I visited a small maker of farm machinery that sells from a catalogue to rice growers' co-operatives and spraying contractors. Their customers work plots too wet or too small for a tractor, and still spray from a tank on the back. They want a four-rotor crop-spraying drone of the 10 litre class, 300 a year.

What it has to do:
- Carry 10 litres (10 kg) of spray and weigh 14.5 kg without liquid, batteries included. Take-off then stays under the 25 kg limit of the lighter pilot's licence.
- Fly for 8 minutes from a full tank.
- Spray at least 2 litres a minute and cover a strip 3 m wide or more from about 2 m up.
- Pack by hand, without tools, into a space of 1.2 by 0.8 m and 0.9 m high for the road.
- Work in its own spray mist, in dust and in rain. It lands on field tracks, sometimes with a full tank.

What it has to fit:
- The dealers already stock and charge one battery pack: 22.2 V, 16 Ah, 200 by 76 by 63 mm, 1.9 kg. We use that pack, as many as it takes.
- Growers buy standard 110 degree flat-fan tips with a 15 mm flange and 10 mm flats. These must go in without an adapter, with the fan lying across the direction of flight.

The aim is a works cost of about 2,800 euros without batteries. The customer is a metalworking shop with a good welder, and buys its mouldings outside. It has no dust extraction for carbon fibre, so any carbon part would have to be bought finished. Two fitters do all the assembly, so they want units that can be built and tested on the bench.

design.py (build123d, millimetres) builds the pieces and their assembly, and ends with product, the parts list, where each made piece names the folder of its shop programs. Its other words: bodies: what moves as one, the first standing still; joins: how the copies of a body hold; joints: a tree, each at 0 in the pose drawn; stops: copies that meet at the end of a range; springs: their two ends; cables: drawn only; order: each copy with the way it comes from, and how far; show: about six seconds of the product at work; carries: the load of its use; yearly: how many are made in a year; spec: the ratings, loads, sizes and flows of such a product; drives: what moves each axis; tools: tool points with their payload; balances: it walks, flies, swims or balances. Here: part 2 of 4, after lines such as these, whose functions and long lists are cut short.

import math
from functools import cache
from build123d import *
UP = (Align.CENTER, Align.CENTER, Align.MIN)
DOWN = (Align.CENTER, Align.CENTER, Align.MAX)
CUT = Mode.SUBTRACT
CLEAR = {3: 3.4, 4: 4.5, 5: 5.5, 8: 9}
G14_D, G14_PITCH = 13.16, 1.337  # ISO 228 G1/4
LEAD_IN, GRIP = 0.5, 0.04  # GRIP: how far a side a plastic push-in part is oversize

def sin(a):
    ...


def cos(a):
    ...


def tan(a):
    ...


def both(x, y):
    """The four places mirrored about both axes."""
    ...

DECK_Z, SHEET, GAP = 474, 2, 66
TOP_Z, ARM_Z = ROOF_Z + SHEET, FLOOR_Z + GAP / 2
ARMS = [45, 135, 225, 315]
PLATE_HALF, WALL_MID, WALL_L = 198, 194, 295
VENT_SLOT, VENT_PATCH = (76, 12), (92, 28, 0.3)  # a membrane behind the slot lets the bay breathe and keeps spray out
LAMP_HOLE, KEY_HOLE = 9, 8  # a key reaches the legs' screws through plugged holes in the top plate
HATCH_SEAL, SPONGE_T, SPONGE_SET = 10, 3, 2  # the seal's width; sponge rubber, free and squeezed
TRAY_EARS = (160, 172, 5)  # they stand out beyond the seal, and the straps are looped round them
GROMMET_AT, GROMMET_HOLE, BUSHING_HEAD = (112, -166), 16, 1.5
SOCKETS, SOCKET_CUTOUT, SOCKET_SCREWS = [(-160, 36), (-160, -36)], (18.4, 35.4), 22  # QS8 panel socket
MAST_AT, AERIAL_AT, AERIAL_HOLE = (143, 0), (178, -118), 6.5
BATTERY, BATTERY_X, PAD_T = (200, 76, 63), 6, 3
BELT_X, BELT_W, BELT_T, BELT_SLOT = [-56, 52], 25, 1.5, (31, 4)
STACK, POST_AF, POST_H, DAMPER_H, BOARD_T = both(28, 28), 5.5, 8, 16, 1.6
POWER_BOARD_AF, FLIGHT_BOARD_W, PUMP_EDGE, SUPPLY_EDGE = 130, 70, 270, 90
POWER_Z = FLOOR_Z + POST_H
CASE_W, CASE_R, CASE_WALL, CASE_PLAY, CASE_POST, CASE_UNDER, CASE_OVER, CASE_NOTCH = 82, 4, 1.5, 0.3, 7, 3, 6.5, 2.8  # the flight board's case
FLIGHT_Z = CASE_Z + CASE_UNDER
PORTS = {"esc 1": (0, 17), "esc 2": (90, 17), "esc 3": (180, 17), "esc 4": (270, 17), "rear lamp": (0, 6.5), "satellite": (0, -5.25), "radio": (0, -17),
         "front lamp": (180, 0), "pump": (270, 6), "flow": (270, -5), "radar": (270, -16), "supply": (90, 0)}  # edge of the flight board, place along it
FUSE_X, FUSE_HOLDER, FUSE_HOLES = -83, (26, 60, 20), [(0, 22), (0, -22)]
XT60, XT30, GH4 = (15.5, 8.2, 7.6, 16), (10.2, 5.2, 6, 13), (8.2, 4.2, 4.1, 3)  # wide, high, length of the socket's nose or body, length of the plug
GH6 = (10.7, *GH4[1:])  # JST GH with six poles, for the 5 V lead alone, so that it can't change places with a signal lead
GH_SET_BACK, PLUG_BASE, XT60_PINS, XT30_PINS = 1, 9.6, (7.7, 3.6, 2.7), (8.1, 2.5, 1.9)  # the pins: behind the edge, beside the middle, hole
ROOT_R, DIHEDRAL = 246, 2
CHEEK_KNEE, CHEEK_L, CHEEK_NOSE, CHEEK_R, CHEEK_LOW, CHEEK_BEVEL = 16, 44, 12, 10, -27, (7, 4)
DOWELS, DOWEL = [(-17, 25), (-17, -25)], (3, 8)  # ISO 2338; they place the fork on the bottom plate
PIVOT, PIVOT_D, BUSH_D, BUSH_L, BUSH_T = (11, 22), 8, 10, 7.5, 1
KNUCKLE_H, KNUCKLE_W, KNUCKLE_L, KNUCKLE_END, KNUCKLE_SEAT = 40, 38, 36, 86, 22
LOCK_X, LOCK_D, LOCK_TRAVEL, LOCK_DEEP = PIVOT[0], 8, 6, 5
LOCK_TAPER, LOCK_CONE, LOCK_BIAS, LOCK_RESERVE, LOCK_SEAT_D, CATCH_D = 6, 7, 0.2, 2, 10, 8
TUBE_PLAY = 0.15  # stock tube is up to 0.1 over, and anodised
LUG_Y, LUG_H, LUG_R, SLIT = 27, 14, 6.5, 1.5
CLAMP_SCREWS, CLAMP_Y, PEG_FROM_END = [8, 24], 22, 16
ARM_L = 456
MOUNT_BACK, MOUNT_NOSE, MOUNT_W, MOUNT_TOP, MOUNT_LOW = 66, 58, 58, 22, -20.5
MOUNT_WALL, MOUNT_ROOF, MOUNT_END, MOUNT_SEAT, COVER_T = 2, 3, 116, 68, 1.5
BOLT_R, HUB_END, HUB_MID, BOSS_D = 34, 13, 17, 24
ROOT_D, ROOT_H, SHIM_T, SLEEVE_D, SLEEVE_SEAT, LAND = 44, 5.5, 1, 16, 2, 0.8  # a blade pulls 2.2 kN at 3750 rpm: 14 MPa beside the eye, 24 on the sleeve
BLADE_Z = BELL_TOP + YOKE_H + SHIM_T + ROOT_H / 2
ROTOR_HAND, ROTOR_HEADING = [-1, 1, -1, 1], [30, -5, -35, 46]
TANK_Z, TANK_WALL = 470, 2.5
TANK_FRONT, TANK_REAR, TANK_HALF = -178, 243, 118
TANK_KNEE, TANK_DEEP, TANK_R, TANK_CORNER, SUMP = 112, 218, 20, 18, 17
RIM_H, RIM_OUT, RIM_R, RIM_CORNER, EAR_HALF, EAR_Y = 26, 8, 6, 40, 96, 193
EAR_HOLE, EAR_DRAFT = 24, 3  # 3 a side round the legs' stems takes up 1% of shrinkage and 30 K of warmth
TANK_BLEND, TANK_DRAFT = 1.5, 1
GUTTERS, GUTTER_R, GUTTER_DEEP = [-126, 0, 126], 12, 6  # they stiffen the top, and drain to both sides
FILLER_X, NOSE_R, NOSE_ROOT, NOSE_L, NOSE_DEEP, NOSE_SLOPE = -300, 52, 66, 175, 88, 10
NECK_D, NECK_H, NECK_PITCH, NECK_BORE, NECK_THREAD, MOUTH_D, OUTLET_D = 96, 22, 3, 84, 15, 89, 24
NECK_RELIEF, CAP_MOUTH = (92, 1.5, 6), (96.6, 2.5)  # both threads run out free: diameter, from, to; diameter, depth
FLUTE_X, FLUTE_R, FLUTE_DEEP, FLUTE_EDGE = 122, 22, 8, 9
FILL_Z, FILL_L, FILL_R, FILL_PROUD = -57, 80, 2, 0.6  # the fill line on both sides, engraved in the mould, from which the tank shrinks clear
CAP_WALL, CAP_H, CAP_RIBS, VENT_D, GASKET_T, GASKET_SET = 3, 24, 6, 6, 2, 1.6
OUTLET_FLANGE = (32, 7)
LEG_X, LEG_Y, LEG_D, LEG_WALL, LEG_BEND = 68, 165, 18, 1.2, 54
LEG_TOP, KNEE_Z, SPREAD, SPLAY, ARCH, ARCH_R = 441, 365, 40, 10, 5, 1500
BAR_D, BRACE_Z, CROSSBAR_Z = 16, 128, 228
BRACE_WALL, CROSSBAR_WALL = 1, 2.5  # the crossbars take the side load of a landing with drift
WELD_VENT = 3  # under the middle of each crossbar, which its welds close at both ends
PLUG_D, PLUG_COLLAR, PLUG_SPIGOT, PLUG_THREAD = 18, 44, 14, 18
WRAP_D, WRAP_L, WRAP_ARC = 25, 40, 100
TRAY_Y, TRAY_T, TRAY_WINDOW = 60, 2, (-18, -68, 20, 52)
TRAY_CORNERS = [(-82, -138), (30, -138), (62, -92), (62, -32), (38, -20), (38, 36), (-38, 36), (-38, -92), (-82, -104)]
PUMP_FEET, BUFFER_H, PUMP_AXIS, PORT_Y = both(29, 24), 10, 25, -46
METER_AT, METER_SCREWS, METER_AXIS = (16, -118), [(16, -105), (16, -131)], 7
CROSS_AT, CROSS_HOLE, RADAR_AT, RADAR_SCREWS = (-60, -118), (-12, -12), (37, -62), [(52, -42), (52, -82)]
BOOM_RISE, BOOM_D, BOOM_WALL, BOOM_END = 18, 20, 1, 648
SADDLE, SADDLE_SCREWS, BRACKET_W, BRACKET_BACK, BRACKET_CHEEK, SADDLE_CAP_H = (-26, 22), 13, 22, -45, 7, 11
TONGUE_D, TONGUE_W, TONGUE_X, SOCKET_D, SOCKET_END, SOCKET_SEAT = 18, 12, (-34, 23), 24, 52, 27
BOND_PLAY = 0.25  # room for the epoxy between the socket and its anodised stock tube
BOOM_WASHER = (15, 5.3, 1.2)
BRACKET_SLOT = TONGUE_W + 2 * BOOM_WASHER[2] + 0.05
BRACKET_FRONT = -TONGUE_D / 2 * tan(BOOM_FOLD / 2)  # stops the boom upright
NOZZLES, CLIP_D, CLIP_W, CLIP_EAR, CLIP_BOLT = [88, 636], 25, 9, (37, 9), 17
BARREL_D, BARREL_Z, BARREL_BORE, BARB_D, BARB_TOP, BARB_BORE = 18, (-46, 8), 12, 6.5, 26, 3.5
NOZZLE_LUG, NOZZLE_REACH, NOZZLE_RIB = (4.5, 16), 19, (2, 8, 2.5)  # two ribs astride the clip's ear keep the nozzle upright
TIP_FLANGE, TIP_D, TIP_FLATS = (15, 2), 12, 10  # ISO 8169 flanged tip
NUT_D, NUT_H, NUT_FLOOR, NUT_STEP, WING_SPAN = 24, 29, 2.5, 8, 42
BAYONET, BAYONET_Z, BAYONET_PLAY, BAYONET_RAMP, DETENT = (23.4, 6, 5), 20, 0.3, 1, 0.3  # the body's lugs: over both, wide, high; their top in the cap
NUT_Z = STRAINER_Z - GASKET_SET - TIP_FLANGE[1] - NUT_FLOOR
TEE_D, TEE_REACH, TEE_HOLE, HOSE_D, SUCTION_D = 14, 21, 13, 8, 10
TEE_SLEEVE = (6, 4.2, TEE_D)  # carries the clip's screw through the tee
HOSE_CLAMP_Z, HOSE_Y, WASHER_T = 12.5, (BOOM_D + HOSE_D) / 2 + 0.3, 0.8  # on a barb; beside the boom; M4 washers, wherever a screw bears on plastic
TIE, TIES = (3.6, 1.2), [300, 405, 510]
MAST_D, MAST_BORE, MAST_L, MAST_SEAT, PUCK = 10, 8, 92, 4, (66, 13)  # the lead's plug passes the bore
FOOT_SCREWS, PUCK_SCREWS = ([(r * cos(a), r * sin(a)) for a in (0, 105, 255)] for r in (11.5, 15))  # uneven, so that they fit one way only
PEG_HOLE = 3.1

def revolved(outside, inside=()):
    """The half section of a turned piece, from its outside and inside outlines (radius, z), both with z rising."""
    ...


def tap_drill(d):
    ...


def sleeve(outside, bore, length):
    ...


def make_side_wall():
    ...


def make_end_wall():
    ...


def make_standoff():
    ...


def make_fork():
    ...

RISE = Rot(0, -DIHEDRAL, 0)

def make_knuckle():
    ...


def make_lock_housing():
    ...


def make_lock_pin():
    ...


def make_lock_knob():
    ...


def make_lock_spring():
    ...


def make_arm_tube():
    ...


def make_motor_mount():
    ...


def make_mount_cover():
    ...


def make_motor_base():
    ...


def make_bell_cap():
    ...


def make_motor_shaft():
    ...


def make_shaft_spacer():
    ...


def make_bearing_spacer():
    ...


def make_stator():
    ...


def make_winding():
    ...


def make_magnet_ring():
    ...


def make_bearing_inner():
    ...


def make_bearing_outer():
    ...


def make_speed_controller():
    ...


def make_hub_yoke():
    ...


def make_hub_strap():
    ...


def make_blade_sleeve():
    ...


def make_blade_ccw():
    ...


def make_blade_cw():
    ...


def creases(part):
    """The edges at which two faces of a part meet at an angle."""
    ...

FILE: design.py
def nose_outline(out):
    lean, r = math.degrees(math.atan2(NOSE_ROOT - NOSE_R, TANK_FRONT - FILLER_X)), NOSE_R + out
    tip = (FILLER_X - r * sin(lean), r * cos(lean))
    root = (tip[0] + NOSE_L * cos(lean), tip[1] + NOSE_L * sin(lean))
    with BuildSketch() as outline:
        with BuildLine():
            ThreePointArc(tip, (FILLER_X - r, 0), (tip[0], -tip[1]))
            Polyline(tip, root, (root[0], -root[1]), (tip[0], -tip[1]))
        make_face()
    return outline.sketch


def gutter_outline(inset):
    """A gutter across the tank's top, seen along it: a round floor, whose sides are rounded into the top."""
    lean = math.degrees(math.acos(1 - GUTTER_DEEP / 2 / GUTTER_R))
    half, r = 2 * GUTTER_R * sin(lean), GUTTER_R - inset
    turn = (half - r * sin(lean), r * cos(lean) - GUTTER_R)
    with BuildSketch(Plane.XZ) as outline:
        with BuildLine():
            ThreePointArc(turn, (0, -GUTTER_DEEP - inset), (-turn[0], turn[1]))
            for s in (1, -1):
                TangentArc((s * half, -inset), (s * turn[0], turn[1]), tangent=(-s, 0))
            Polyline((half, -inset), (half, 1), (-half, 1), (-half, -inset))
        make_face()
    return outline.sketch


def fill_line():
    """A bead along x with round ends, as a ball cutter leaves it in the mould."""
    with BuildPart() as bead:
        with BuildSketch():
            SlotOverall(FILL_L, 2 * FILL_R)
            split(bisect_by=Plane.XZ)
        revolve(axis=Axis.X)
    return bead.part


@cache
def tank_form(inset):
    """The tank's skin, set in by inset: the mould's cavity at 0, the room inside at one wall."""
    x0, x1, y, corner = TANK_FRONT + TANK_R, TANK_REAR - TANK_R, TANK_HALF - TANK_R, TANK_CORNER
    plan = [(x, s * (y - dy)) for s in (1, -1) for x, dy in ((x0, corner), (x0 + corner, 0), (x1 - corner, 0), (x1, corner))]
    narrow = 1 - TANK_KNEE * tan(TANK_DRAFT) / y
    with BuildPart() as nose:
        extrude(nose_outline(-inset), TANK_DEEP, dir=(0, 0, -1), taper=TANK_DRAFT)
        split(bisect_by=Plane((FILLER_X - NOSE_R, 0, -NOSE_DEEP), z_dir=(sin(NOSE_SLOPE), 0, cos(NOSE_SLOPE))).offset(inset))
        fillet([e for e in nose.faces().sort_by(Axis.Z)[0].edges() if e.center().X < TANK_FRONT], RIM_R - inset)
    with BuildPart() as belly:
        ConvexPolyhedron([(f * px, f * py, z) for px, py in plan for f, z in ((1, 0), (narrow, -TANK_KNEE))]
                         + [(*p, TANK_R - TANK_DEEP) for p in both(SUMP, SUMP / 2) + both(SUMP / 2, SUMP)], align=Align.NONE)
        offset(amount=TANK_R - inset, kind=Kind.ARC)
        with Locations([Location(p, (-math.copysign(TANK_DRAFT, p[1]), 0, 0)) for p in both(FLUTE_X, TANK_HALF + FLUTE_R - FLUTE_DEEP)]):
            Cylinder(FLUTE_R + inset, 2 * TANK_DEEP, mode=CUT)
        add(nose.part)
        split(bisect_by=Plane.XY.offset(-RIM_H / 2), keep=Keep.BOTTOM)
        fillet([e for e in creases(belly.part) if e.center().Z < -RIM_H and e.center().X < TANK_FRONT + TANK_R], RIM_R + inset)
        fillet([e for e in creases(belly.part) if e.center().Z < -RIM_H], FLUTE_EDGE - inset)
    with BuildPart() as form:
        with BuildSketch(Plane.XY.offset(-inset)) as outline:
            with Locations(((TANK_FRONT + TANK_REAR) / 2, 0)):
                RectangleRounded(TANK_REAR - TANK_FRONT + 2 * RIM_OUT, 2 * (TANK_HALF + RIM_OUT), RIM_CORNER)
            RectangleRounded(2 * EAR_HALF, 2 * EAR_Y, EAR_Y - LEG_Y)
            add(nose_outline(RIM_OUT))
            inside = both(EAR_HALF, TANK_HALF + RIM_OUT) + [(TANK_FRONT - RIM_OUT, s * (NOSE_ROOT + RIM_OUT)) for s in (1, -1)]
            fillet([outline.vertices().sort_by_distance(p)[0] for p in inside], 10)
            if inset:
                offset(amount=-inset)
        extrude(amount=2 * inset - RIM_H)
        for x in GUTTERS:
            extrude(Pos(x, 0, 0) * gutter_outline(inset), 2 * EAR_Y, both=True, mode=CUT)
        fillet(creases(form.part), RIM_R - inset)
        add(belly.part)
        fillet([e for e in creases(form.part) if abs(e.center().Z + RIM_H - inset) < 0.01], TANK_BLEND + inset)
        with Locations([Location((*p, -RIM_H / 2), (way, 0, 0)) for p in both(LEG_X, LEG_Y) for way in (0, 180)]):
            Cone(EAR_HOLE / 2 + inset, EAR_HOLE / 2 + inset + RIM_H * tan(EAR_DRAFT), RIM_H, align=UP, mode=CUT)
        fillet([e for e in creases(form.part) if abs(e.center().Y) > TANK_HALF + RIM_OUT], RIM_R - inset)
        if not inset:
            with Locations([(0, s * (TANK_HALF + FILL_Z * tan(TANK_DRAFT) + FILL_PROUD - FILL_R), FILL_Z) for s in (1, -1)]):
                add(fill_line())
    return form.part


def make_tank():
    with BuildPart() as tank:
        add(tank_form(0))
        add(tank_form(TANK_WALL), mode=CUT)
        with Locations((FILLER_X, 0, 0)):
            Cylinder(MOUTH_D / 2, 20, mode=CUT)
        with Locations((0, 0, -TANK_DEEP)):
            Cylinder(OUTLET_D / 2, 20, mode=CUT)
    return tank.part


# The neck reaches down to the fill line: once its lip is under, the air above can't leave, and the tank takes no more
NECK_OUTSIDE = [(MOUTH_D / 2 - LEAD_IN, FILL_Z), (MOUTH_D / 2 - LEAD_IN, -TANK_WALL - 1), (MOUTH_D / 2 - 0.05, -TANK_WALL), (MOUTH_D / 2 - 0.05, 0), (NECK_D / 2, 0),
                (NECK_D / 2, NECK_RELIEF[1]), *[(NECK_RELIEF[0] / 2, z) for z in NECK_RELIEF[1:]], (NECK_D / 2, NECK_RELIEF[2]), (NECK_D / 2, NECK_H - 2), (NECK_D / 2 - 2, NECK_H)]
NECK_INSIDE = [(NECK_BORE / 2, FILL_Z), (NECK_BORE / 2, NECK_H)]


def make_filler_neck():
    with BuildPart() as neck:
        revolve(revolved(NECK_OUTSIDE, NECK_INSIDE))
    return neck.part


CAP_Z = NECK_H + SPONGE_SET + CAP_WALL - CAP_H
CAP_INSIDE = [(CAP_MOUTH[0] / 2, 0), (CAP_MOUTH[0] / 2, CAP_MOUTH[1]), (NECK_D / 2, CAP_MOUTH[1]), (NECK_D / 2, CAP_H - CAP_WALL), (VENT_D / 2, CAP_H - CAP_WALL), (VENT_D / 2, CAP_H)]


def make_tank_cap():
    # Its thread is cut after moulding, not formed on a core that unscrews
    r = NECK_D / 2 + CAP_WALL
    with BuildPart() as cap:
        revolve(revolved([(r + 0.3, 0), (r, CAP_H - 2), (r - 2, CAP_H)], CAP_INSIDE))
        with PolarLocations(r + 0.2, CAP_RIBS):
            Cone(1.4, 1, CAP_H - 4, align=UP)
    return cap.part


CAP_GASKET, NOZZLE_GASKET, TANK_PAD = (NECK_D + 0.6, NECK_BORE - 2), (BARREL_D - 2, 10), (PLUG_COLLAR, PLUG_D, 5)


def make_cap_gasket():
    return sleeve(*CAP_GASKET, SPONGE_T)


def make_tank_pad():
    return sleeve(*TANK_PAD)


OUTLET_OUTSIDE = [(OUTLET_FLANGE[0] / 2 - 1, -OUTLET_FLANGE[1]), (OUTLET_FLANGE[0] / 2, 1 - OUTLET_FLANGE[1]), (OUTLET_FLANGE[0] / 2, 0), (OUTLET_D / 2 - 0.05, 0),
                  (OUTLET_D / 2 - 0.05, TANK_WALL - LEAD_IN), (OUTLET_D / 2 - 0.05 - LEAD_IN, TANK_WALL)]


def make_outlet_boss():
    with BuildPart() as boss:
        revolve(revolved(OUTLET_OUTSIDE))
        Hole(G14_D / 2)
    return boss.part


# Landing gear

def on_loop(x, drop):
    """A place in the slanted plane of the loop on the +y side, drop below its knees."""
    return Vector(x, LEG_Y + drop * sin(SPLAY), KNEE_Z - drop * cos(SPLAY))


def leg_at(z):
    drop = (KNEE_Z - z) / cos(SPLAY)
    return on_loop(LEG_X + drop * tan(SPREAD), drop)


LEG_WAY = (leg_at(0) - leg_at(KNEE_Z)).normalized()
HEEL_DROP = (KNEE_Z - WRAP_D / 2) / cos(SPLAY) - LEG_BEND  # the centre of the lower bend
HEEL_X = LEG_X + HEEL_DROP * tan(SPREAD) - LEG_BEND / cos(SPREAD)
HEEL_ANGLE = 90 + SPREAD + ARCH


def loop_corners():
    """The loop's centre line as corners, each with its bend radius."""
    reach, toward = LEG_BEND / cos(HEEL_ANGLE / 2), HEEL_ANGLE / 2 - ARCH
    x, drop = HEEL_X + reach * sin(toward), HEEL_DROP + reach * cos(toward)
    half = [(Vector(LEG_X, LEG_Y, LEG_TOP), 0), (on_loop(LEG_X, 0), LEG_BEND), (on_loop(x, drop), LEG_BEND)]
    return [*half, (on_loop(0, drop - x * tan(ARCH)), ARCH_R), *[(Vector(-p.X, p.Y, p.Z), r) for p, r in reversed(half)]]


def make_leg_loop():
    corners = loop_corners()
    with BuildPart() as loop:
        with BuildLine() as path:
            last = corners[0][0]
            for (before, _), (corner, radius), (after, _) in zip(corners, corners[1:], corners[2:]):
                a, b = (corner - before).normalized(), (after - corner).normalized()
                reach = radius * tan(a.get_angle(b) / 2)
                Line(last, corner - a * reach)
                TangentArc(corner - a * reach, last := corner + b * reach, tangent=a)
            Line(last, corners[-1][0])
        with BuildSketch(Plane(corners[0][0])):
            Circle(LEG_D / 2)
            Circle(LEG_D / 2 - LEG_WALL, mode=CUT)
        sweep(path=path.wire())
    return loop.part


def notched_bar(wall, half, way):
    """A tube along x, notched at both ends for legs that cross its axis at half, running along way."""
    with BuildPart() as bar:
        Cylinder(BAR_D / 2, 2 * half + BAR_D, rotation=(0, 90, 0))
        Cylinder(BAR_D / 2 - wall, 2 * half + BAR_D, rotation=(0, 90, 0), mode=CUT)
        for s in (1, -1):
            leg = Plane((s * half, 0, 0), z_dir=(s * way[0], 0, way[1]))
            with Locations(leg):
                Cylinder(LEG_D / 2, 80, mode=CUT)
            split(bisect_by=Plane((s * (half - 2), 0, 0), z_dir=(s * way[1], 0, -way[0])))
    return bar.part


BRACE = (BRACE_WALL, leg_at(BRACE_Z).X, (sin(SPREAD), -cos(SPREAD)))
CROSSBAR = (CROSSBAR_WALL, leg_at(CROSSBAR_Z).Y, (LEG_WAY.Y, -math.hypot(LEG_WAY.X, LEG_WAY.Z)))


def make_brace():
    with BuildPart() as brace:
        add(notched_bar(*BRACE))
        Cylinder(PEG_HOLE / 2, BAR_D, align=UP, rotation=(BOOM_RISE - SPLAY, 0, 0), mode=CUT)  # for the saddle's peg, which sets the boom's place and rise
    return brace.part


def make_crossbar():
    with BuildPart() as crossbar:
        add(notched_bar(*CROSSBAR))
        Cylinder(WELD_VENT / 2, BAR_D, align=DOWN, rotation=(SPREAD, 0, 0), mode=CUT)
    return crossbar.part


PLUG_R, PLUG_SHELF, PLUG_H = LEG_D / 2 - LEG_WALL - 0.1, TANK_Z - RIM_H - LEG_TOP, DECK_Z - LEG_TOP
PLUG_OUTSIDE = [(PLUG_R - 1, -PLUG_SPIGOT), (PLUG_R, 1 - PLUG_SPIGOT), (PLUG_R, 0), (PLUG_COLLAR / 2, 0), (PLUG_COLLAR / 2, PLUG_SHELF), (PLUG_D / 2, PLUG_SHELF),
                (PLUG_D / 2, PLUG_H - 1), (PLUG_D / 2 - 1, PLUG_H)]


def make_leg_plug():
    with BuildPart() as plug:
        revolve(revolved(PLUG_OUTSIDE))
        Hole(tap_drill(8) / 2)  # vents the loop while it is welded
        with Locations((0, 0, PLUG_H)):
            Cylinder(4, PLUG_THREAD, align=DOWN, mode=CUT)
    return plug.part


def make_skid_wrap():
    with BuildPart() as wrap:
        with BuildLine() as path:
            Line((-WRAP_L, -LEG_BEND), (0, -LEG_BEND))
            CenterArc((0, 0), LEG_BEND, -90, WRAP_ARC)
        with BuildSketch(Plane((-WRAP_L, -LEG_BEND, 0), z_dir=(1, 0, 0))):
            Circle(WRAP_D / 2)
            Circle(LEG_D / 2, mode=CUT)
        sweep(path=path.wire())
    return wrap.part


CROSS_SCREW = (CROSS_AT[0] + CROSS_HOLE[0], CROSS_AT[1] + CROSS_HOLE[1])
TRAY_HOLES = {CLEAR[4]: PUMP_FEET + [CROSS_SCREW], CLEAR[3]: METER_SCREWS + RADAR_SCREWS}


def tray_outline():
    with BuildSketch() as outline:
        Polygon(*TRAY_CORNERS, align=None)
        fillet(outline.vertices(), 6)
        with Locations(TRAY_WINDOW[:2]):
            RectangleRounded(*TRAY_WINDOW[2:], 6, mode=CUT)
    return outline.sketch


def make_pump_tray():
    with BuildPart() as tray:
        extrude(tray_outline(), TRAY_T)
        for d, places in TRAY_HOLES.items():
            with Locations(places):
                Hole(d / 2)
    return tray.part


# Booms and nozzles

SADDLE_BOLTS = [SADDLE[0] - SADDLE_SCREWS, SADDLE[0] + SADDLE_SCREWS]
SADDLE_SPLIT, BOOM_BOLT = 0.5, 5.1


def bracket_outline(blend=0):
    """The boom bracket seen along the brace: a half saddle, and cheeks that reach down to the pivot. blend: what a cutter leaves over the cheeks."""
    r, floor = BRACKET_CHEEK, TONGUE_D / 2
    with BuildSketch() as outline:
        with BuildLine():
            Polyline((0, r), (BRACKET_FRONT, r), (BRACKET_FRONT, SADDLE[1] - SADDLE_SPLIT), (BRACKET_BACK, SADDLE[1] - SADDLE_SPLIT), (BRACKET_BACK, floor),
                     (SADDLE[0], floor), (-r, -r), (0, -r))
            ThreePointArc((0, -r), (r, 0), (0, r))
        make_face()
        if blend:
            fillet(outline.vertices().sort_by_distance((BRACKET_FRONT, r))[0], blend)
        fillet([outline.vertices().sort_by_distance(p)[0] for p in ((SADDLE[0], floor), (-r, -r))], 6)
        with Locations(SADDLE):
            Circle(BAR_D / 2, mode=CUT)
    return outline.sketch


def make_boom_bracket():
    with BuildPart() as bracket:
        with BuildSketch(Plane.XZ):
            add(bracket_outline())
        extrude(amount=BRACKET_W / 2, both=True)
        with Locations((0, 0, TONGUE_D / 2)):
            Box(-2 * BRACKET_BACK, BRACKET_SLOT, 2 * TONGUE_D, align=DOWN, mode=CUT)
        with Locations(Plane.XZ):
            Hole(BOOM_BOLT / 2)
        with Locations([(x, 0) for x in SADDLE_BOLTS]):
            Hole(2)
    return bracket.part


def saddle_cap_outline():
    with BuildSketch() as outline:
        with Locations((0, SADDLE_SPLIT)):
            Rectangle(2 * (SADDLE[0] - BRACKET_BACK), SADDLE_CAP_H, align=(Align.CENTER, Align.MIN))
        chamfer(outline.vertices().group_by(Axis.Y)[-1], 1.5)
        Circle(BAR_D / 2, mode=CUT)
    return outline.sketch


def make_saddle_cap():
    with BuildPart() as cap:
        with BuildSketch(Plane.XZ):
            add(saddle_cap_outline())
        extrude(amount=BRACKET_W / 2, both=True)
        with Locations((SADDLE_SCREWS, 0), (-SADDLE_SCREWS, 0)):
            Hole(CLEAR[4] / 2)
        Hole(1.5)
    return cap.part


SOCKET_OUTSIDE = [(TONGUE_D / 2 - 1, TONGUE_X[0]), (TONGUE_D / 2, TONGUE_X[0] + 1), (TONGUE_D / 2, TONGUE_X[1]), (SOCKET_D / 2, TONGUE_X[1]),
                  (SOCKET_D / 2, SOCKET_END - LEAD_IN), (SOCKET_D / 2 - LEAD_IN, SOCKET_END)]
SOCKET_BORE = [(0, SOCKET_SEAT), ((BOOM_D + BOND_PLAY) / 2, SOCKET_SEAT), ((BOOM_D + BOND_PLAY) / 2, SOCKET_END)]


def make_boom_socket():
    with BuildPart() as socket:
        revolve(revolved(SOCKET_OUTSIDE, [(0, TONGUE_X[0]), *SOCKET_BORE]))
        with Locations([(0, s * TONGUE_W, TONGUE_X[1]) for s in (1, -1)]):
            Box(SOCKET_D, TONGUE_W, 80, align=DOWN, mode=CUT)
        with Locations(Plane.XZ):
            Hole(BOOM_BOLT / 2)
    return socket.part


def make_boom_tube():
    return sleeve(BOOM_D, BOOM_D - 2 * BOOM_WALL, BOOM_END - SOCKET_SEAT)


def clip_outline():
    with BuildSketch() as outline:
        Circle(CLIP_D / 2)
        with Locations((0, -CLIP_BOLT)):
            Rectangle(*CLIP_EAR)
        with Locations((0, -CLIP_BOLT / 2)):
            Rectangle(CLIP_D, CLIP_BOLT)
        fillet([outline.vertices().sort_by_distance((s * CLIP_D / 2, CLIP_EAR[1] / 2 - CLIP_BOLT))[0] for s in (1, -1)], 3.5)
    return outline.sketch


def make_nozzle_clip():
    with BuildPart() as clip:
        extrude(clip_outline(), CLIP_W / 2, both=True)
        Hole((BOOM_D + TUBE_PLAY) / 2)
        with Locations((0, -CLIP_BOLT)):
            Box(SLIT, CLIP_BOLT, CLIP_W, mode=CUT)
            Cylinder(CLEAR[4] / 2, CLIP_EAR[0], align=DOWN, rotation=(0, 90, 0), mode=CUT)
            Cylinder(2, CLIP_EAR[0], align=UP, rotation=(0, 90, 0), mode=CUT)  # takes the clip's screw from the slit, and the nozzle's from its end
    return clip.part


BARREL_ROOM = [(BARREL_BORE / 2, BARREL_Z[0]), (BARREL_BORE / 2 - 0.45, BARREL_Z[1] - 6), (BARB_BORE / 2 - 0.2, BARREL_Z[1] - 2), (BARB_BORE / 2, BARB_TOP)]


def make_nozzle_body():
    (low, high), r, barb = BARREL_Z, BARREL_D / 2, BARB_D / 2
    with BuildPart() as body:
        with BuildSketch(Plane.XZ):
            with Locations(((NOZZLE_REACH + NOZZLE_LUG[1] / 2) / 2, 0)):
                RectangleRounded(NOZZLE_REACH + NOZZLE_LUG[1] / 2, NOZZLE_LUG[1], 4)
            with Locations((NOZZLE_REACH, 0)):
                Circle(CLEAR[4] / 2, mode=CUT)
        extrude(amount=NOZZLE_LUG[0] / 2, both=True)
        with BuildSketch(Plane.XZ):
            with Locations(Location((NOZZLE_REACH, 0), -BOOM_RISE)):
                with GridLocations(CLIP_W + 0.2 + NOZZLE_RIB[0], 0, 2, 1):
                    Rectangle(*NOZZLE_RIB[:2])
        extrude(amount=NOZZLE_LUG[0] / 2 + NOZZLE_RIB[2], both=True)
        with Locations((0, 0, NUT_Z + BAYONET_Z)):
            Box(*BAYONET, align=DOWN)
        revolve(revolved([(r - LEAD_IN, low), (r, low + 1), (r, high - 3), (barb, high + 1), (barb, BARB_TOP - 7), (barb + 0.5, BARB_TOP - 6.8), (barb - 0.3, BARB_TOP)]))
        revolve(revolved(BARREL_ROOM), mode=CUT)
    return body.part


NUT_BORE = [(NOZZLE_GASKET[0] / 2 + 0.2, NUT_FLOOR), (NOZZLE_GASKET[0] / 2 + 0.3, NUT_STEP), (BARREL_D / 2 + 0.15, NUT_STEP), (BARREL_D / 2 + 0.35, NUT_H)]
ENTRY, ENTRY_Z, ENTRY_WALL = (BAYONET[0] + 2, BAYONET[1] + 1.2), BAYONET_Z - BAYONET[2] - 1, 2


@cache
def nozzle_cap_room():
    """The bore, and a groove under each wing by which a lug comes in."""
    with BuildPart() as room:
        revolve(revolved(NUT_BORE))
        with BuildSketch(Plane.XY.offset(NUT_H)):
            Rectangle(*ENTRY)
        extrude(amount=ENTRY_Z - NUT_H, taper=1)
    return room.part


@cache
def bayonet_slot():
    """From a groove a quarter turn round, seen from the side: a ramp draws the cap up, and the lug drops behind a nose."""
    seat, end, low = BAYONET[1] / 2 + BAYONET_PLAY, BAYONET[0] / 2 + 2 * BAYONET_PLAY, BAYONET_Z - BAYONET[2] - 2 * BAYONET_PLAY
    with BuildPart() as slot:
        with BuildSketch(Plane.XZ):
            Polygon((-seat, low), (end, low), (end, BAYONET_Z + BAYONET_RAMP), (BARREL_D / 2, BAYONET_Z + BAYONET_RAMP), (seat + 1, BAYONET_Z - DETENT),
                    (seat + DETENT, BAYONET_Z - DETENT), (seat - DETENT, BAYONET_Z), (-seat, BAYONET_Z), align=None)
        extrude(amount=2 * NUT_D)
    return slot.part


def make_nozzle_cap():
    with BuildPart() as cap:
        Cone(NUT_D / 2 - 0.3, NUT_D / 2 + 0.2, NUT_H, align=UP)
        with BuildSketch(Plane.XY.offset(NUT_H)):
            SlotOverall(WING_SPAN, 3.2)
        extrude(amount=7 - NUT_H, taper=1)
        with BuildSketch(Plane.XY.offset(NUT_H)):
            RectangleRounded(ENTRY[0] + 2 * ENTRY_WALL, ENTRY[1] + 2 * ENTRY_WALL, 1.5)
        extrude(amount=ENTRY_Z - ENTRY_WALL - NUT_H, taper=1)
        add(nozzle_cap_room(), mode=CUT)
        with PolarLocations(0, 2):
            add(bayonet_slot(), mode=CUT)
        with BuildSketch():
            Circle(TIP_D / 2 + 0.15)
            Rectangle(TIP_FLATS + 0.2, NUT_D, mode=Mode.INTERSECT)
        extrude(amount=NUT_FLOOR, mode=CUT)
    return cap.part


def make_nozzle_gasket():
    return sleeve(*NOZZLE_GASKET, GASKET_T)


def make_tee_sleeve():
    return sleeve(*TEE_SLEEVE)


# Bought units

def ribbed(r, length, ribs):
    """The outline of a push-in stem that ends at z = 0, with its ribs as squeezed in a bore of radius r."""
    pitch = length / ribs
    return [point for k in range(ribs) for z in [k * pitch - length] for point in ((r - 0.4, z), (r + GRIP, z + pitch / 3), (r + GRIP, z + 2 * pitch / 3), (r - 0.4, z + 2 * pitch / 3))] + [(r - 0.4, 0)]


def make_nozzle_strainer():
    with BuildPart() as strainer:
        revolve(revolved([(TIP_FLANGE[0] / 2, 0), (TIP_FLANGE[0] / 2, 1), (4.7, 1), (4.7, 30)], [(3.5, 0), (3.5, 28.5), (0, 28.5), (0, 30)]))
        with Locations((0, 0, 6)):
            Box(3, 12, 20, align=UP, mode=CUT)  # windows behind the mesh
    return strainer.part


def make_nozzle_tip():
    with BuildPart() as tip:
        revolve(revolved([(3, -10), (4.5, -8), (TIP_D / 2, -4), (TIP_D / 2, 0), (TIP_FLANGE[0] / 2, 0), (TIP_FLANGE[0] / 2, TIP_FLANGE[1])], [(0.55, -10), (0.55, -7.5), (3, -4), (3, TIP_FLANGE[1])]))
        with Locations((0, 0, -10)):
            Box(12, 1.2, 3, mode=CUT)
        with Locations([(0, s * (TIP_FLATS + TIP_D) / 2) for s in (1, -1)]):
            Box(TIP_D, TIP_D, 10, align=DOWN, mode=CUT)
    return tip.part


def make_tee():
    with BuildPart() as tee:
        Box(10, TEE_D, TEE_HOLE + 5, align=DOWN)
        for turn in (90, -90, 0):
            Cylinder(TEE_D / 2 - 0.2, TEE_REACH, align=UP, rotation=(0, turn, 0))
        for turn in (90, -90, 0):
            Cylinder(3, TEE_REACH, align=UP, rotation=(0, turn, 0), mode=CUT)
            with Locations(Rot(0, turn, 0) * Pos(0, 0, TEE_REACH)):
                Cylinder(HOSE_D / 2 + 0.1, 13, align=DOWN, mode=CUT)
        with Locations(Plane.XZ * Pos(0, -TEE_HOLE)):
            Hole(TEE_SLEEVE[0] / 2 + 0.05)
    return tee.part


def make_cross():
    """It lies flat about z = 0, with its fixing eye between two ports. The collet of the -x port is drawn shut on the cock's stem."""
    with BuildPart() as cross:
        with Locations((CROSS_HOLE[0] / 2 - 1, CROSS_HOLE[1] / 2 - 1)):
            Box(7 - CROSS_HOLE[0], 7 - CROSS_HOLE[1], TEE_D)
        for turn in ((0, 90, 0), (90, 0, 0)):
            Cylinder(TEE_D / 2 - 0.2, 2 * TEE_REACH, rotation=turn)
        for turn in ((0, 90, 0), (90, 0, 0)):
            Cylinder(3, 2 * TEE_REACH, rotation=turn, mode=CUT)
        for turn, play in ((0, 0.1), (90, 0.1), (180, -GRIP / 2), (270, 0.1)):
            with Locations(Rot(0, 0, turn) * Location((TEE_REACH, 0, 0), (0, 90, 0))):
                Cylinder(HOSE_D / 2 + play, 13, align=DOWN, mode=CUT)
        with Locations(CROSS_HOLE):
            Hole(2.1)
    return cross.part


COCK_REACH, COCK_STEM, COCK_D, COCK_PLUG, COCK_BORE, COCK_SPOUT = 14, 13, 15, 9, 4.5, (15, 24)


def make_cock_body():
    """Its plug turns about y. The stem points to +x, and the spout hangs down."""
    with BuildPart() as body:
        with Locations(Rot(0, 90, 0)):
            Cylinder(HOSE_D / 2, COCK_REACH + COCK_STEM, align=UP)
            with Locations((0, 0, COCK_REACH - 2)):
                Cylinder(COCK_D / 2 - 1.5, COCK_REACH + COCK_SPOUT[0] + 3, align=DOWN)
        Cylinder(COCK_D / 2, COCK_D + 2, rotation=(90, 0, 0))
        with Locations((-COCK_SPOUT[0], 0)):
            Cylinder(HOSE_D / 2, COCK_SPOUT[1], align=DOWN)
            Cylinder(COCK_BORE / 2 - 0.2, COCK_SPOUT[1], align=DOWN, mode=CUT)
        with Locations(Location((-COCK_SPOUT[0] - 3, 0, 0), (0, 90, 0))):
            Cylinder(COCK_BORE / 2, 4 * COCK_REACH, align=UP, mode=CUT)
        with Locations(Location((0, COCK_D / 2 - 2, 0), (90, 0, 0))):
            Cylinder(COCK_PLUG / 2 + 0.02, COCK_D, align=UP, mode=CUT)
    return body.part


def make_cock_plug():
    """Shut: its bore and its handle stand across the passage."""
    with BuildPart() as plug:
        with Locations(Location((0, COCK_D / 2 - 2, 0), (90, 0, 0))):
            Cylinder(COCK_PLUG / 2, COCK_D + 2, align=UP)
            with Locations((0, 0, COCK_D)):
                Box(4, 26, 9, align=UP)
        Hole(COCK_BORE / 2)
    return plug.part


ELBOW_AXIS, ELBOW_REACH, ELBOW_BORE = 16.5, 27, 7


def make_outlet_elbow():
    with BuildPart() as elbow:
        with BuildSketch():
            RegularPolygon(8, 6, major_radius=False)
        extrude(amount=-5.5)
        Cylinder(G14_D / 2, 7, align=UP)
        with Locations((0, 0, -5.5)):
            Cylinder(7.8, 19, align=DOWN)
        with Locations(Location((0, 0, -ELBOW_AXIS), (0, 90, 0))):
            Cylinder(7.5, ELBOW_REACH, align=UP)
            Cylinder(3.4, ELBOW_REACH, align=UP, mode=CUT)
            with Locations((0, 0, 9)):
                Cylinder(SUCTION_D / 2 + 0.1, ELBOW_REACH, align=UP, mode=CUT)
        with Locations((0, 0, -ELBOW_AXIS - 4)):
            Cylinder(ELBOW_BORE / 2, 40, align=UP, mode=CUT)
    return elbow.part


def make_sump_strainer():
    r = ELBOW_BORE / 2
    with BuildPart() as strainer:
        revolve(revolved([*ribbed(r, 9, 3), (5.25, 0), (5.25, 50)], [(2.7, -9), (2.7, 1), (4, 1), (4, 48.5), (0, 48.5), (0, 50)]))
        with Locations((0, 0, 3)):
            for turn in (0, 90):
                Box(4.5, 12, 43, align=UP, rotation=(0, 0, turn), mode=CUT)  # windows behind the mesh
    return strainer.part


def make_vent():
    with BuildPart() as vent:
        revolve(revolved([(2.4, -CAP_WALL - 3), (3.5, -CAP_WALL), (VENT_D / 2, -CAP_WALL), (VENT_D / 2, 0), (7, 0), (6, 1)]))
        Hole(1)
    return vent.part


PUMP_LONG, PUMP_MOTOR_D, PUMP_HEAD, PORT_REACH, PUMP_FOOT = 123, 42, (48, 32, 44), 38, 3
HEAD_SCREWS, PUMP_FLANGE, GLAND = [(x, PUMP_AXIS + z) for x, z in both(18, 16)], 8, (-8, PUMP_AXIS + 27)
BYPASS = (22, 7, 12, 4)  # the valve's dome and its spring cap, across and high
HEAD_Y = PUMP_HEAD[1] - PUMP_LONG / 2


def make_pump_motor():
    with BuildPart() as motor:
        with BuildSketch():
            RectangleRounded(2 * PUMP_FEET[0][0] + 12, 2 * PUMP_FEET[0][1] + 12, 6)
            with Locations(PUMP_FEET):
                Circle(CLEAR[4] / 2, mode=CUT)
        extrude(amount=PUMP_FOOT)
        Box(16, 30, 8, align=UP)
        with BuildSketch(Plane.XZ.offset(-PUMP_LONG / 2)):
            with Locations((0, PUMP_AXIS)):
                Circle(PUMP_MOTOR_D / 2)
        extrude(amount=PUMP_LONG - PUMP_HEAD[1])
        chamfer(motor.faces().sort_by(Axis.Y)[-1].edges(), 2)
        with BuildSketch(Plane.XZ.offset(-HEAD_Y)):
            with Locations((0, PUMP_AXIS)):
                RectangleRounded(PUMP_HEAD[0], PUMP_HEAD[2] - 1, 6)
            with Locations(HEAD_SCREWS):
                Circle(1.5, mode=CUT)
        extrude(amount=-PUMP_FLANGE)
        with Locations((0, GLAND[0] + 6, GLAND[1] - 2)):
            Box(16, 12, 12)  # where the leads leave
        with Locations(Location((0, 22, PUMP_AXIS), (90, 0, 0))):
            Cylinder(10.3, 40.2, mode=CUT)
            Cylinder(2.53, 70, mode=CUT)
            with Locations((0, 0, 30)):
                Cylinder(14, 30, align=UP, mode=CUT)  # crank room
    return motor.part


def make_pump_rotor():
    with BuildPart() as rotor:
        with Locations(Location((0, 22, PUMP_AXIS), (90, 0, 0))):
            Cylinder(10, 40)
            with Locations((0, 0, 7)):
                Cylinder(2.5, 80)
            with Locations((1.5, 0, 46)):
                Cylinder(8, 6)  # the eccentric that rocks the diaphragm
    return rotor.part


def make_pump_head():
    wide, long, high = PUMP_HEAD
    with BuildPart() as head:
        with BuildSketch(Plane.XZ.offset(PUMP_LONG / 2)):
            with Locations((0, PUMP_AXIS)):
                RectangleRounded(wide, high - 1, 6)
        extrude(amount=-long)
        with Locations(Plane.XZ.offset(PUMP_LONG / 2).location * Pos(0, PUMP_AXIS)):
            Cone(BYPASS[0] / 2, BYPASS[0] / 2 - 1, BYPASS[1], align=UP)
            Cylinder(BYPASS[2] / 2, BYPASS[1] + BYPASS[3], align=UP)
        with Locations([Plane.XZ.offset(PUMP_LONG / 2).location * Pos(*p) for p in HEAD_SCREWS]):
            CounterBoreHole(CLEAR[3] / 2, 3, 3, long)
        with Locations(Location((0, PORT_Y, PUMP_AXIS), (0, 90, 0))):
            Cylinder(8, 2 * PORT_REACH)
            Cylinder(3.25, 2 * PORT_REACH, mode=CUT)
            for z, d in ((-PORT_REACH, SUCTION_D), (PORT_REACH, HOSE_D)):
                with Locations((0, 0, z)):
                    Cylinder(d / 2 + 0.1, 28, mode=CUT)
    return head.part


METER_REACH = 27


def make_flow_meter():
    with BuildPart() as meter:
        with BuildSketch():
            RectangleRounded(14, 34, 3)
        extrude(amount=5)
        Cylinder(9.5, 22, align=UP)
        with Locations(Location((0, 0, METER_AXIS), (0, 90, 0))):
            Cylinder(6.5, 2 * METER_REACH)
            Cylinder(3, 2 * METER_REACH, mode=CUT)
            with Locations((0, 0, METER_REACH), (0, 0, -METER_REACH)):
                Cylinder(HOSE_D / 2 + 0.1, 26, mode=CUT)
        with Locations([(x - METER_AT[0], y - METER_AT[1]) for x, y in METER_SCREWS]):
            Hole(1.5)
    return meter.part


def cased(length, width, height, corner):
    with BuildPart() as case:
        with BuildSketch():
            RectangleRounded(length, width, corner)
        extrude(amount=height)
        chamfer(case.faces().sort_by(Axis.Z)[-1].edges(), 1)
    return case.part


RADAR_HOLES = [(x - RADAR_AT[0], y - RADAR_AT[1]) for x, y in RADAR_SCREWS]


def make_radar():
    with BuildPart() as radar:
        add(cased(44, 52, 15, 5))
        with Locations(RADAR_HOLES):
            Cylinder(1.5, 7, align=UP, mode=CUT)
    return radar.part


def make_receiver():
    return cased(50, 32, 14, 3)


def make_lamp():
    with BuildPart() as lamp:
        add(cased(24, 24, 5, 3))
        Cylinder(6, 7, align=UP)
    return lamp.part


def make_puck():
    with BuildPart() as puck:
        Cylinder(PUCK[0] / 2, PUCK[1], align=UP)
        fillet(puck.faces().sort_by(Axis.Z)[-1].edges(), 6)
        with Locations(PUCK_SCREWS):
            Cylinder(1.5, 6, align=UP, mode=CUT)
    return puck.part


def make_aerial():
    with BuildPart() as aerial:
        revolve(revolved([(3, -9), (3, 0), (5, 0), (5, 12), (4, 30), (2.2, 40), (1.8, 124), (1, 126)]))
    return aerial.part


def make_battery():
    with BuildPart() as battery:
        Box(*BATTERY, align=UP)
        fillet(battery.edges(), 4)
    return battery.part


def make_battery_strap():
    """Over both packs and down through the tray's slots; each end is looped round the tray's edge, at z = 0, and sewn."""
    high, edge, inner = SHEET + PAD_T + BATTERY[2], TRAY_EARS[1] / 2, BATTERY[1] + BELT_T
    with BuildPart() as strap:
        with BuildSketch(Plane.YZ) as section:
            Rectangle(2 * inner, high + BELT_T, align=(Align.CENTER, Align.MIN))
            fillet(section.vertices().group_by(Axis.Y)[-1], 4 + BELT_T)
            with Locations((0, SHEET / 2)):
                RectangleRounded(2 * (edge + BELT_T), SHEET + 2 * BELT_T, BELT_T)
                with GridLocations(inner + edge, 0, 2, 1):
                    Rectangle(edge - inner, SHEET, mode=CUT)
            RectangleRounded(2 * BATTERY[1], 2 * high, 4, mode=CUT)
        extrude(amount=BELT_W / 2, both=True)
    return strap.part


def make_key_plug():
    r = KEY_HOLE / 2
    with BuildPart() as plug:
        revolve(revolved([(r - 0.5, -SHEET - 2), (r + 0.7, -SHEET), (r + 0.1, -SHEET), (r + 0.1, 0), (r + 2, 0), (r + 1.5, 1.5)], [(r - 1.5, -SHEET - 2), (r - 1.5, 0), (0, 0), (0, 1.5)]))
    return plug.part


def make_vent_patch():
    with BuildPart() as patch:
        with BuildSketch():
            SlotOverall(*VENT_PATCH[:2])
        extrude(amount=-VENT_PATCH[2])
    return patch.part


def keyed(wide, high):
    """A plug's section: two corners are cut off, so that it goes in one way only."""
    with BuildSketch() as section:
        Rectangle(wide, high)
        chamfer(section.vertices().group_by(Axis.X)[-1], high / 4)
    return section.sketch


PLUG_NOSE, PLUG_TOP = (32, 15), 22


def make_power_socket():
    with BuildPart() as socket:
        with BuildSketch():
            RectangleRounded(21, 2 * SOCKET_SCREWS + 8, 4)
            with Locations((0, SOCKET_SCREWS), (0, -SOCKET_SCREWS)):
                Circle(1.5, mode=CUT)
        extrude(amount=-5)
        with BuildSketch(Plane.XY.offset(-12)):
            RectangleRounded(SOCKET_CUTOUT[0] - 0.4, SOCKET_CUTOUT[1] - 0.4, 1.5)
        extrude(amount=16)
        with BuildSketch(Plane.XY.offset(-8)):
            add(keyed(PLUG_NOSE[0] - GRIP, PLUG_NOSE[1] - GRIP), rotation=90)
        extrude(amount=12, mode=CUT)
    return socket.part


def make_power_plug():
    with BuildPart() as plug:
        with BuildSketch(Plane.XY.offset(-8)):
            add(keyed(*PLUG_NOSE), rotation=90)
        extrude(amount=12)
        with Locations((0, 0, 4)):
            add(cased(18, 35, PLUG_TOP - 4, 1.5))
    return plug.part


def board_socket(wide, high, nose, _):
    """It lies on a board, with its nose over the edge at x = 0."""
    with BuildPart() as socket:
        Box(PLUG_BASE, wide, high, align=(Align.MAX, Align.CENTER, Align.MIN))
        with BuildSketch(Plane.YZ):
            with Locations((0, high / 2)):
                add(keyed(wide - 1.7, high - 1.7))
        extrude(amount=nose)
    return socket.part


def board_plug(wide, high, nose, length):
    with BuildPart() as plug:
        Box(length, wide, high, align=(Align.MIN, Align.CENTER, Align.MIN))
        chamfer(plug.edges().filter_by(Axis.X), 0.6)
        with BuildSketch(Plane.YZ):
            with Locations((0, high / 2)):
                add(keyed(wide - 1.7 - GRIP, high - 1.7 - GRIP))
        extrude(amount=nose, mode=CUT)
    return plug.part


def gh_plug(wide, high, deep, length):
    with BuildPart() as plug:
        with BuildSketch(Plane.YZ.offset(1 - deep)):
            with Locations((0, high / 2)):
                add(keyed(wide - 2, high - 1.2))
        extrude(amount=deep - 1 + length)
    return plug.part


def gh_socket(wide, high, deep, _):
    with BuildPart() as socket:
        Box(deep, wide, high, align=(Align.MAX, Align.CENTER, Align.MIN))
        with BuildSketch(Plane.YZ):
            with Locations((0, high / 2)):
                add(keyed(wide - 2 - GRIP, high - 1.2 - GRIP))
        extrude(amount=1 - deep, mode=CUT)
    return socket.part


def make_board_post():
    with BuildPart() as post:
        Cylinder(0.59 * POST_AF, POST_H, align=UP)
        chamfer(post.edges().filter_by(GeomType.CIRCLE), 0.08 * POST_AF)
        with BuildSketch():
            RegularPolygon(POST_AF / 2, 6, major_radius=False, rotation=30)
            Circle(1.5, mode=CUT)
        extrude(amount=POST_H, mode=Mode.INTERSECT)
    return post.part

def make_damper():
    with BuildPart() as damper:
        revolve(revolved([(1.5, -5), (1.5, 0), (3.5, 0), (3.5, DAMPER_H)], [(0, -5), (0, DAMPER_H - 6), (1.5, DAMPER_H - 6), (1.5, DAMPER_H)]))
    return damper.part


def make_buffer():
    with BuildPart() as buffer:
        revolve(revolved([(2, -10), (2, 0), (5, 0), (5, BUFFER_H), (2, BUFFER_H), (2, BUFFER_H + 10)]))
    return buffer.part


def snap_bushing(hole, bore, panel):
    """Its head lies on the panel at z = 0; four slit fingers catch behind it."""
    r, low = hole / 2 - 0.05, -panel - 4
    with BuildPart() as bushing:
        revolve(revolved([(r - 0.4, low), (r + 0.6, -panel), (r, -panel), (r, 0), (r + 1.2, 0), (r + 1.2, BUSHING_HEAD)], [(r - 1.2, low), (r - 1.2, 0), (bore / 2, 0), (bore / 2, BUSHING_HEAD)]))
        with Locations([Location((0, 0, -0.5), (0, 0, turn)) for turn in (0, 90)]):
            Box(2 * hole, 0.8, -low, align=DOWN, mode=CUT)
    return bushing.part


def make_boom_plug():
    r, deep = BOOM_D / 2 - BOOM_WALL, 11
    with BuildPart() as plug:
        Cylinder(BOOM_D / 2, 3, align=UP)
        fillet(plug.faces().sort_by(Axis.Z)[-1].edges(), 1.2)
        Cylinder(r - 1.2, deep, align=DOWN)
        with Locations([(0, 0, -deep * k / 4.6) for k in (1, 2, 3, 4)]):
            Cylinder(r + GRIP, 0.9, align=UP)  # ribs, as squeezed in the tube
        Cylinder(r - 2.4, deep, align=DOWN, mode=CUT)
    return plug.part


def make_mast_bush():
    r = MAST_BORE / 2
    with BuildPart() as bush:
        revolve(revolved([*ribbed(r, 6, 2), (r + 1.5, 0), (r + 1.5, 1)], [(1.35, -6), (1.35, 1)]))
        Box(MAST_BORE, 0.4, 20, align=(Align.MIN, Align.CENTER, Align.CENTER), mode=CUT)  # it opens round the lead
    return bush.part


def make_pivot_bush():
    with BuildPart() as bush:
        revolve(revolved([(BUSH_D / 2 - 0.4, BUSH_T - BUSH_L), (BUSH_D / 2, BUSH_T - BUSH_L + 0.8), (BUSH_D / 2, 0), (7.5, 0), (7.5, BUSH_T)], [(PIVOT_D / 2, BUSH_T - BUSH_L), (PIVOT_D / 2, BUSH_T)]))
    return bush.part


def hexagon_socket(across, top, depth):
    with BuildSketch(Plane.XY.offset(top - depth)) as socket:
        RegularPolygon(across / 2, 6, major_radius=False)
    return socket.sketch


PIVOT_L = GAP / 2 - CHEEK_LOW


def make_pivot():
    r = PIVOT_D / 2 - 0.02
    with BuildPart() as pivot:
        revolve(revolved([(2.4, -PIVOT_L - 11), (3, -PIVOT_L - 10.4), (3, -PIVOT_L), (r, -PIVOT_L), (r, 0), (6.5, 0), (6.5, 5), (6, 5.5)]))
        extrude(hexagon_socket(4, 5.5, 3.3), 4, mode=CUT)
    return pivot.part


@cache
def cap_screw(d, length):
    head, key = {3: (5.5, 2.5), 4: (7, 3), 5: (8.5, 4)}[d]
    with BuildPart() as screw:
        revolve(revolved([(0.38 * d, -length), (d / 2, 0.12 * d - length), (d / 2, 0), (head / 2, 0), (head / 2, 0.9 * d), (0.45 * head, d)]))
        extrude(hexagon_socket(key, d, 0.55 * d), d, mode=CUT)
    return screw.part


@cache
def button_screw(d, length):
    head, key, high = {3: (5.7, 2), 4: (7.6, 2.5), 5: (9.5, 3), 8: (14, 5)}[d] + (0.55 * d,)
    with BuildPart() as screw:
        with BuildSketch(Plane.XZ):
            with BuildLine():
                Polyline((0.6 * key, high), (0, high), (0, -length), (0.38 * d, -length), (d / 2, 0.12 * d - length), (d / 2, 0), (head / 2, 0), (head / 2, 0.15 * high))
                RadiusArc((head / 2, 0.15 * high), (0.6 * key, high), -0.55 * head)
            make_face()
        revolve()
        extrude(hexagon_socket(key, high, 0.6 * high), d, mode=CUT)
    return screw.part


def set_screw(d, length):
    with BuildPart() as screw:
        revolve(revolved([(0.38 * d, -length), (d / 2, 0.12 * d - length), (d / 2, 0)]))
        extrude(hexagon_socket(d / 2, 0, 0.52 * d), d, mode=CUT)
    return screw.part


def make_dowel():
    with BuildPart() as dowel:
        Cylinder(DOWEL[0] / 2, DOWEL[1], align=UP)
        chamfer(dowel.edges().filter_by(GeomType.CIRCLE), 0.3)
    return dowel.part


@cache
def nut(d, across, high, collar=0):
    with BuildPart() as part:
        with BuildSketch():
            RegularPolygon(across / 2, 6, major_radius=False)
        extrude(amount=high)
        if collar:
            Cylinder(0.47 * across, high + collar, align=UP)
        Hole(d / 2)
    return part.part


def boom_and_hose(grow):
    """The outline of a band round the boom and the hose beside it."""
    boom, hose = BOOM_D / 2 + grow, HOSE_D / 2 + 0.1 + grow
    lean = math.degrees(math.asin((boom - hose) / HOSE_Y))
    with BuildSketch() as outline:
        Circle(boom)
        with Locations((0, HOSE_Y)):
            Circle(hose)
        Polygon(*[(s * r * cos(lean), y + r * sin(lean)) for s, y, r in ((1, 0, boom), (1, HOSE_Y, hose), (-1, HOSE_Y, hose), (-1, 0, boom))], align=None)
    return outline.sketch


def make_hose_tie():
    wide, thick = TIE
    with BuildPart() as tie:
        with BuildSketch():
            add(boom_and_hose(thick))
            with Locations((BOOM_D / 2, 0)):
                Rectangle(4.5, 6.4, align=(Align.MIN, Align.CENTER))  # its head, under the boom
            add(boom_and_hose(0), mode=CUT)
        extrude(amount=wide)
    return tie.part


def make_hose_clamp():
    with BuildPart() as clamp:
        Cylinder(BARB_D / 2 + 0.7, 6, align=UP)
        for turn in (-30, 30):
            Box(0.7, BARB_D / 2 + 5, 6, align=(Align.CENTER, Align.MIN, Align.MIN), rotation=(0, 0, turn))
        Hole(BARB_D / 2)  # drawn on the barb, without the hose's wall between them
    return clamp.part


def make_fuse_holder():
    with BuildPart() as holder:
        add(cased(*FUSE_HOLDER, 4))
        with Locations(FUSE_HOLES):
            Cylinder(2, 8, align=UP, mode=CUT)
    return holder.part


# Places

FLIP = Rot(180, 0, 0)
ALONG_X, ALONG_Y = Rot(0, 90, 0), Rot(-90, 0, 0)
ROOTS = [Rot(0, 0, a) * Pos(ROOT_R, 0, ARM_Z) for a in ARMS]
LOCKS = [root * Pos(LOCK_X, 0, GAP / 2 + LOCK_RESERVE) for root in ROOTS]
TUBES = [root * RISE for root in ROOTS]
MOUNTS = [tube * Pos(ARM_L, 0, 0) for tube in TUBES]
MOTORS = [mount * Pos(0, 0, MOUNT_TOP) for mount in MOUNTS]
ROTORS = [motor * Rot(0, 0, heading - a) for motor, heading, a in zip(MOTORS, ROTOR_HEADING, ARMS)]
BLADES = [rotor * Rot(0, 0, turn) * Pos(BOLT_R, 0, BLADE_Z) for rotor in ROTORS for turn in (0, 180)]
CLAMP_PLACES = [(x, -CLAMP_Y, LUG_H / 2) for x in [KNUCKLE_END - z for z in CLAMP_SCREWS] + [ARM_L - MOUNT_END + z for z in CLAMP_SCREWS]]
TANK = Pos(0, 0, TANK_Z)
FILLER, SUMP_AT = TANK * Pos(FILLER_X, 0, 0), TANK * Pos(0, 0, -TANK_DEEP)
SIDES = [Rot(0, 0, 0), Rot(0, 0, 180)]
TRAY = Pos(leg_at(CROSSBAR_Z).X, TRAY_Y, CROSSBAR_Z + BAR_D / 2)
ON_TRAY = TRAY * Pos(0, 0, TRAY_T)
PUMP = ON_TRAY * Pos(0, 0, BUFFER_H)
CROSS = ON_TRAY * Pos(*CROSS_AT, TEE_D / 2)
COCK = CROSS * Pos(-TEE_REACH - COCK_REACH, 0, 0)
BOOMS = [side * Pos(0, leg_at(BRACE_Z).Y, BRACE_Z) * Rot(0, 0, 90) * Rot(0, -BOOM_RISE, 0) * Pos(-SADDLE[0], 0, -SADDLE[1]) for side in SIDES]
FRONT = [1, -1]  # the side of each boom that faces the filler
CLIP_BOLTS = [(boom * Pos(x, 0, -CLIP_BOLT), s) for boom, s in zip(BOOMS, FRONT) for x in NOZZLES]
BODIES = [bolt * Pos(0, s * (CLIP_EAR[0] + NOZZLE_LUG[0]) / 2, 0) * Rot(0, BOOM_RISE, 0) * Rot(0, 0, 180) * Pos(-NOZZLE_REACH, 0, 0) for bolt, s in CLIP_BOLTS]
BOOM_TEES = [bolt * Rot(0, BOOM_RISE, 0) * Pos(0, -s * (CLIP_EAR[0] + TEE_D) / 2, TEE_HOLE) for bolt, s in CLIP_BOLTS[::2]]
WRAPS = [Plane(Vector(HEEL_X, s * on_loop(0, HEEL_DROP).Y, on_loop(0, HEEL_DROP).Z), x_dir=(1, 0, 0), z_dir=(0, -cos(SPLAY), -s * sin(SPLAY))).location * Rot(0, 0, -ARCH) for s in (1, -1)]
MAST = Pos(*MAST_AT, TOP_Z)
MAST_TOP, CASE_TOP = MAST * Pos(0, 0, MAST_SEAT + MAST_L), FLIGHT_Z + BOARD_T + CASE_OVER
OUTLETS = [Rot(0, 0, a) * Pos(POWER_BOARD_AF / 2, 0, POWER_Z + BOARD_T) for a in [*ARMS, PUMP_EDGE, SUPPLY_EDGE]]
SIGNALS = {name: Rot(0, 0, a) * Pos(FLIGHT_BOARD_W / 2 - GH_SET_BACK, along, FLIGHT_Z + BOARD_T) for name, (a, along) in PORTS.items()}
SIGNALS["5 V"] = OUTLETS[5] * Pos(-GH_SET_BACK, 0, 0)
*SIGNAL_PORTS, SUPPLY_IN, SUPPLY_OUT = SIGNALS.values()
WALLS = [Rot(0, 0, a) * Pos(0, WALL_MID - SHEET / 2, ARM_Z) * ALONG_Y for a in (0, 180, 90, 270)]

if __name__ == "__main__":
    fork, knuckle, bush, pivot, housing = make_fork(), make_knuckle(), make_pivot_bush(), make_pivot(), make_lock_housing()
    pin, knob, spring, tube, mount, cover = make_lock_pin(), make_lock_knob(), make_lock_spring(), make_arm_tube(), make_motor_mount(), make_mount_cover()
    esc, base, stator, winding, ring, bell = make_speed_controller(), make_motor_base(), make_stator(), make_winding(), make_magnet_ring(), make_bell_cap()
    shaft, inner, outer, shaft_spacer, bearing_spacer = make_motor_shaft(), make_bearing_inner(), make_bearing_outer(), make_shaft_spacer(), make_bearing_spacer()
    yoke, strap, blade_sleeve, blade_cw, blade_ccw = make_hub_yoke(), make_hub_strap(), make_blade_sleeve(), make_blade_cw(), make_blade_ccw()
    side_wall, end_wall, standoff, post, damper, lamp = make_side_wall(), make_end_wall(), make_standoff(), make_board_post(), make_damper(), make_lamp()
    signal_socket, signal_plug, supply_socket, supply_plug = gh_socket(*GH4), gh_plug(*GH4), gh_socket(*GH6), gh_plug(*GH6)
    socket, plug, battery, battery_strap = make_power_socket(), make_power_plug(), make_battery(), make_battery_strap()
    loop, brace, crossbar, leg_plug, wrap, pad, buffer = make_leg_loop(), make_brace(), make_crossbar(), make_leg_plug(), make_skid_wrap(), make_tank_pad(), make_buffer()
    bracket, saddle_cap, boom_socket, boom_tube, boom_plug, boom_washer = make_boom_bracket(), make_saddle_cap(), make_boom_socket(), make_boom_tube(), make_boom_plug(), sleeve(*BOOM_WASHER)
    clip, nozzle_body, nozzle_cap, nozzle_gasket, strainer, tip, tee = make_nozzle_clip(), make_nozzle_body(), make_nozzle_cap(), make_nozzle_gasket(), make_nozzle_strainer(), make_nozzle_tip(), make_tee()
    pivot_washer, end_washer, blade_washer, leg_washer, lock_nut = sleeve(12, 6.4, 1.6), sleeve(15, 5.3, 1.2), sleeve(BOSS_D, SLEEVE_D + 0.2, SHIM_T), sleeve(24, 8.4, 2), nut(4, 7, 3.2, 1.8)
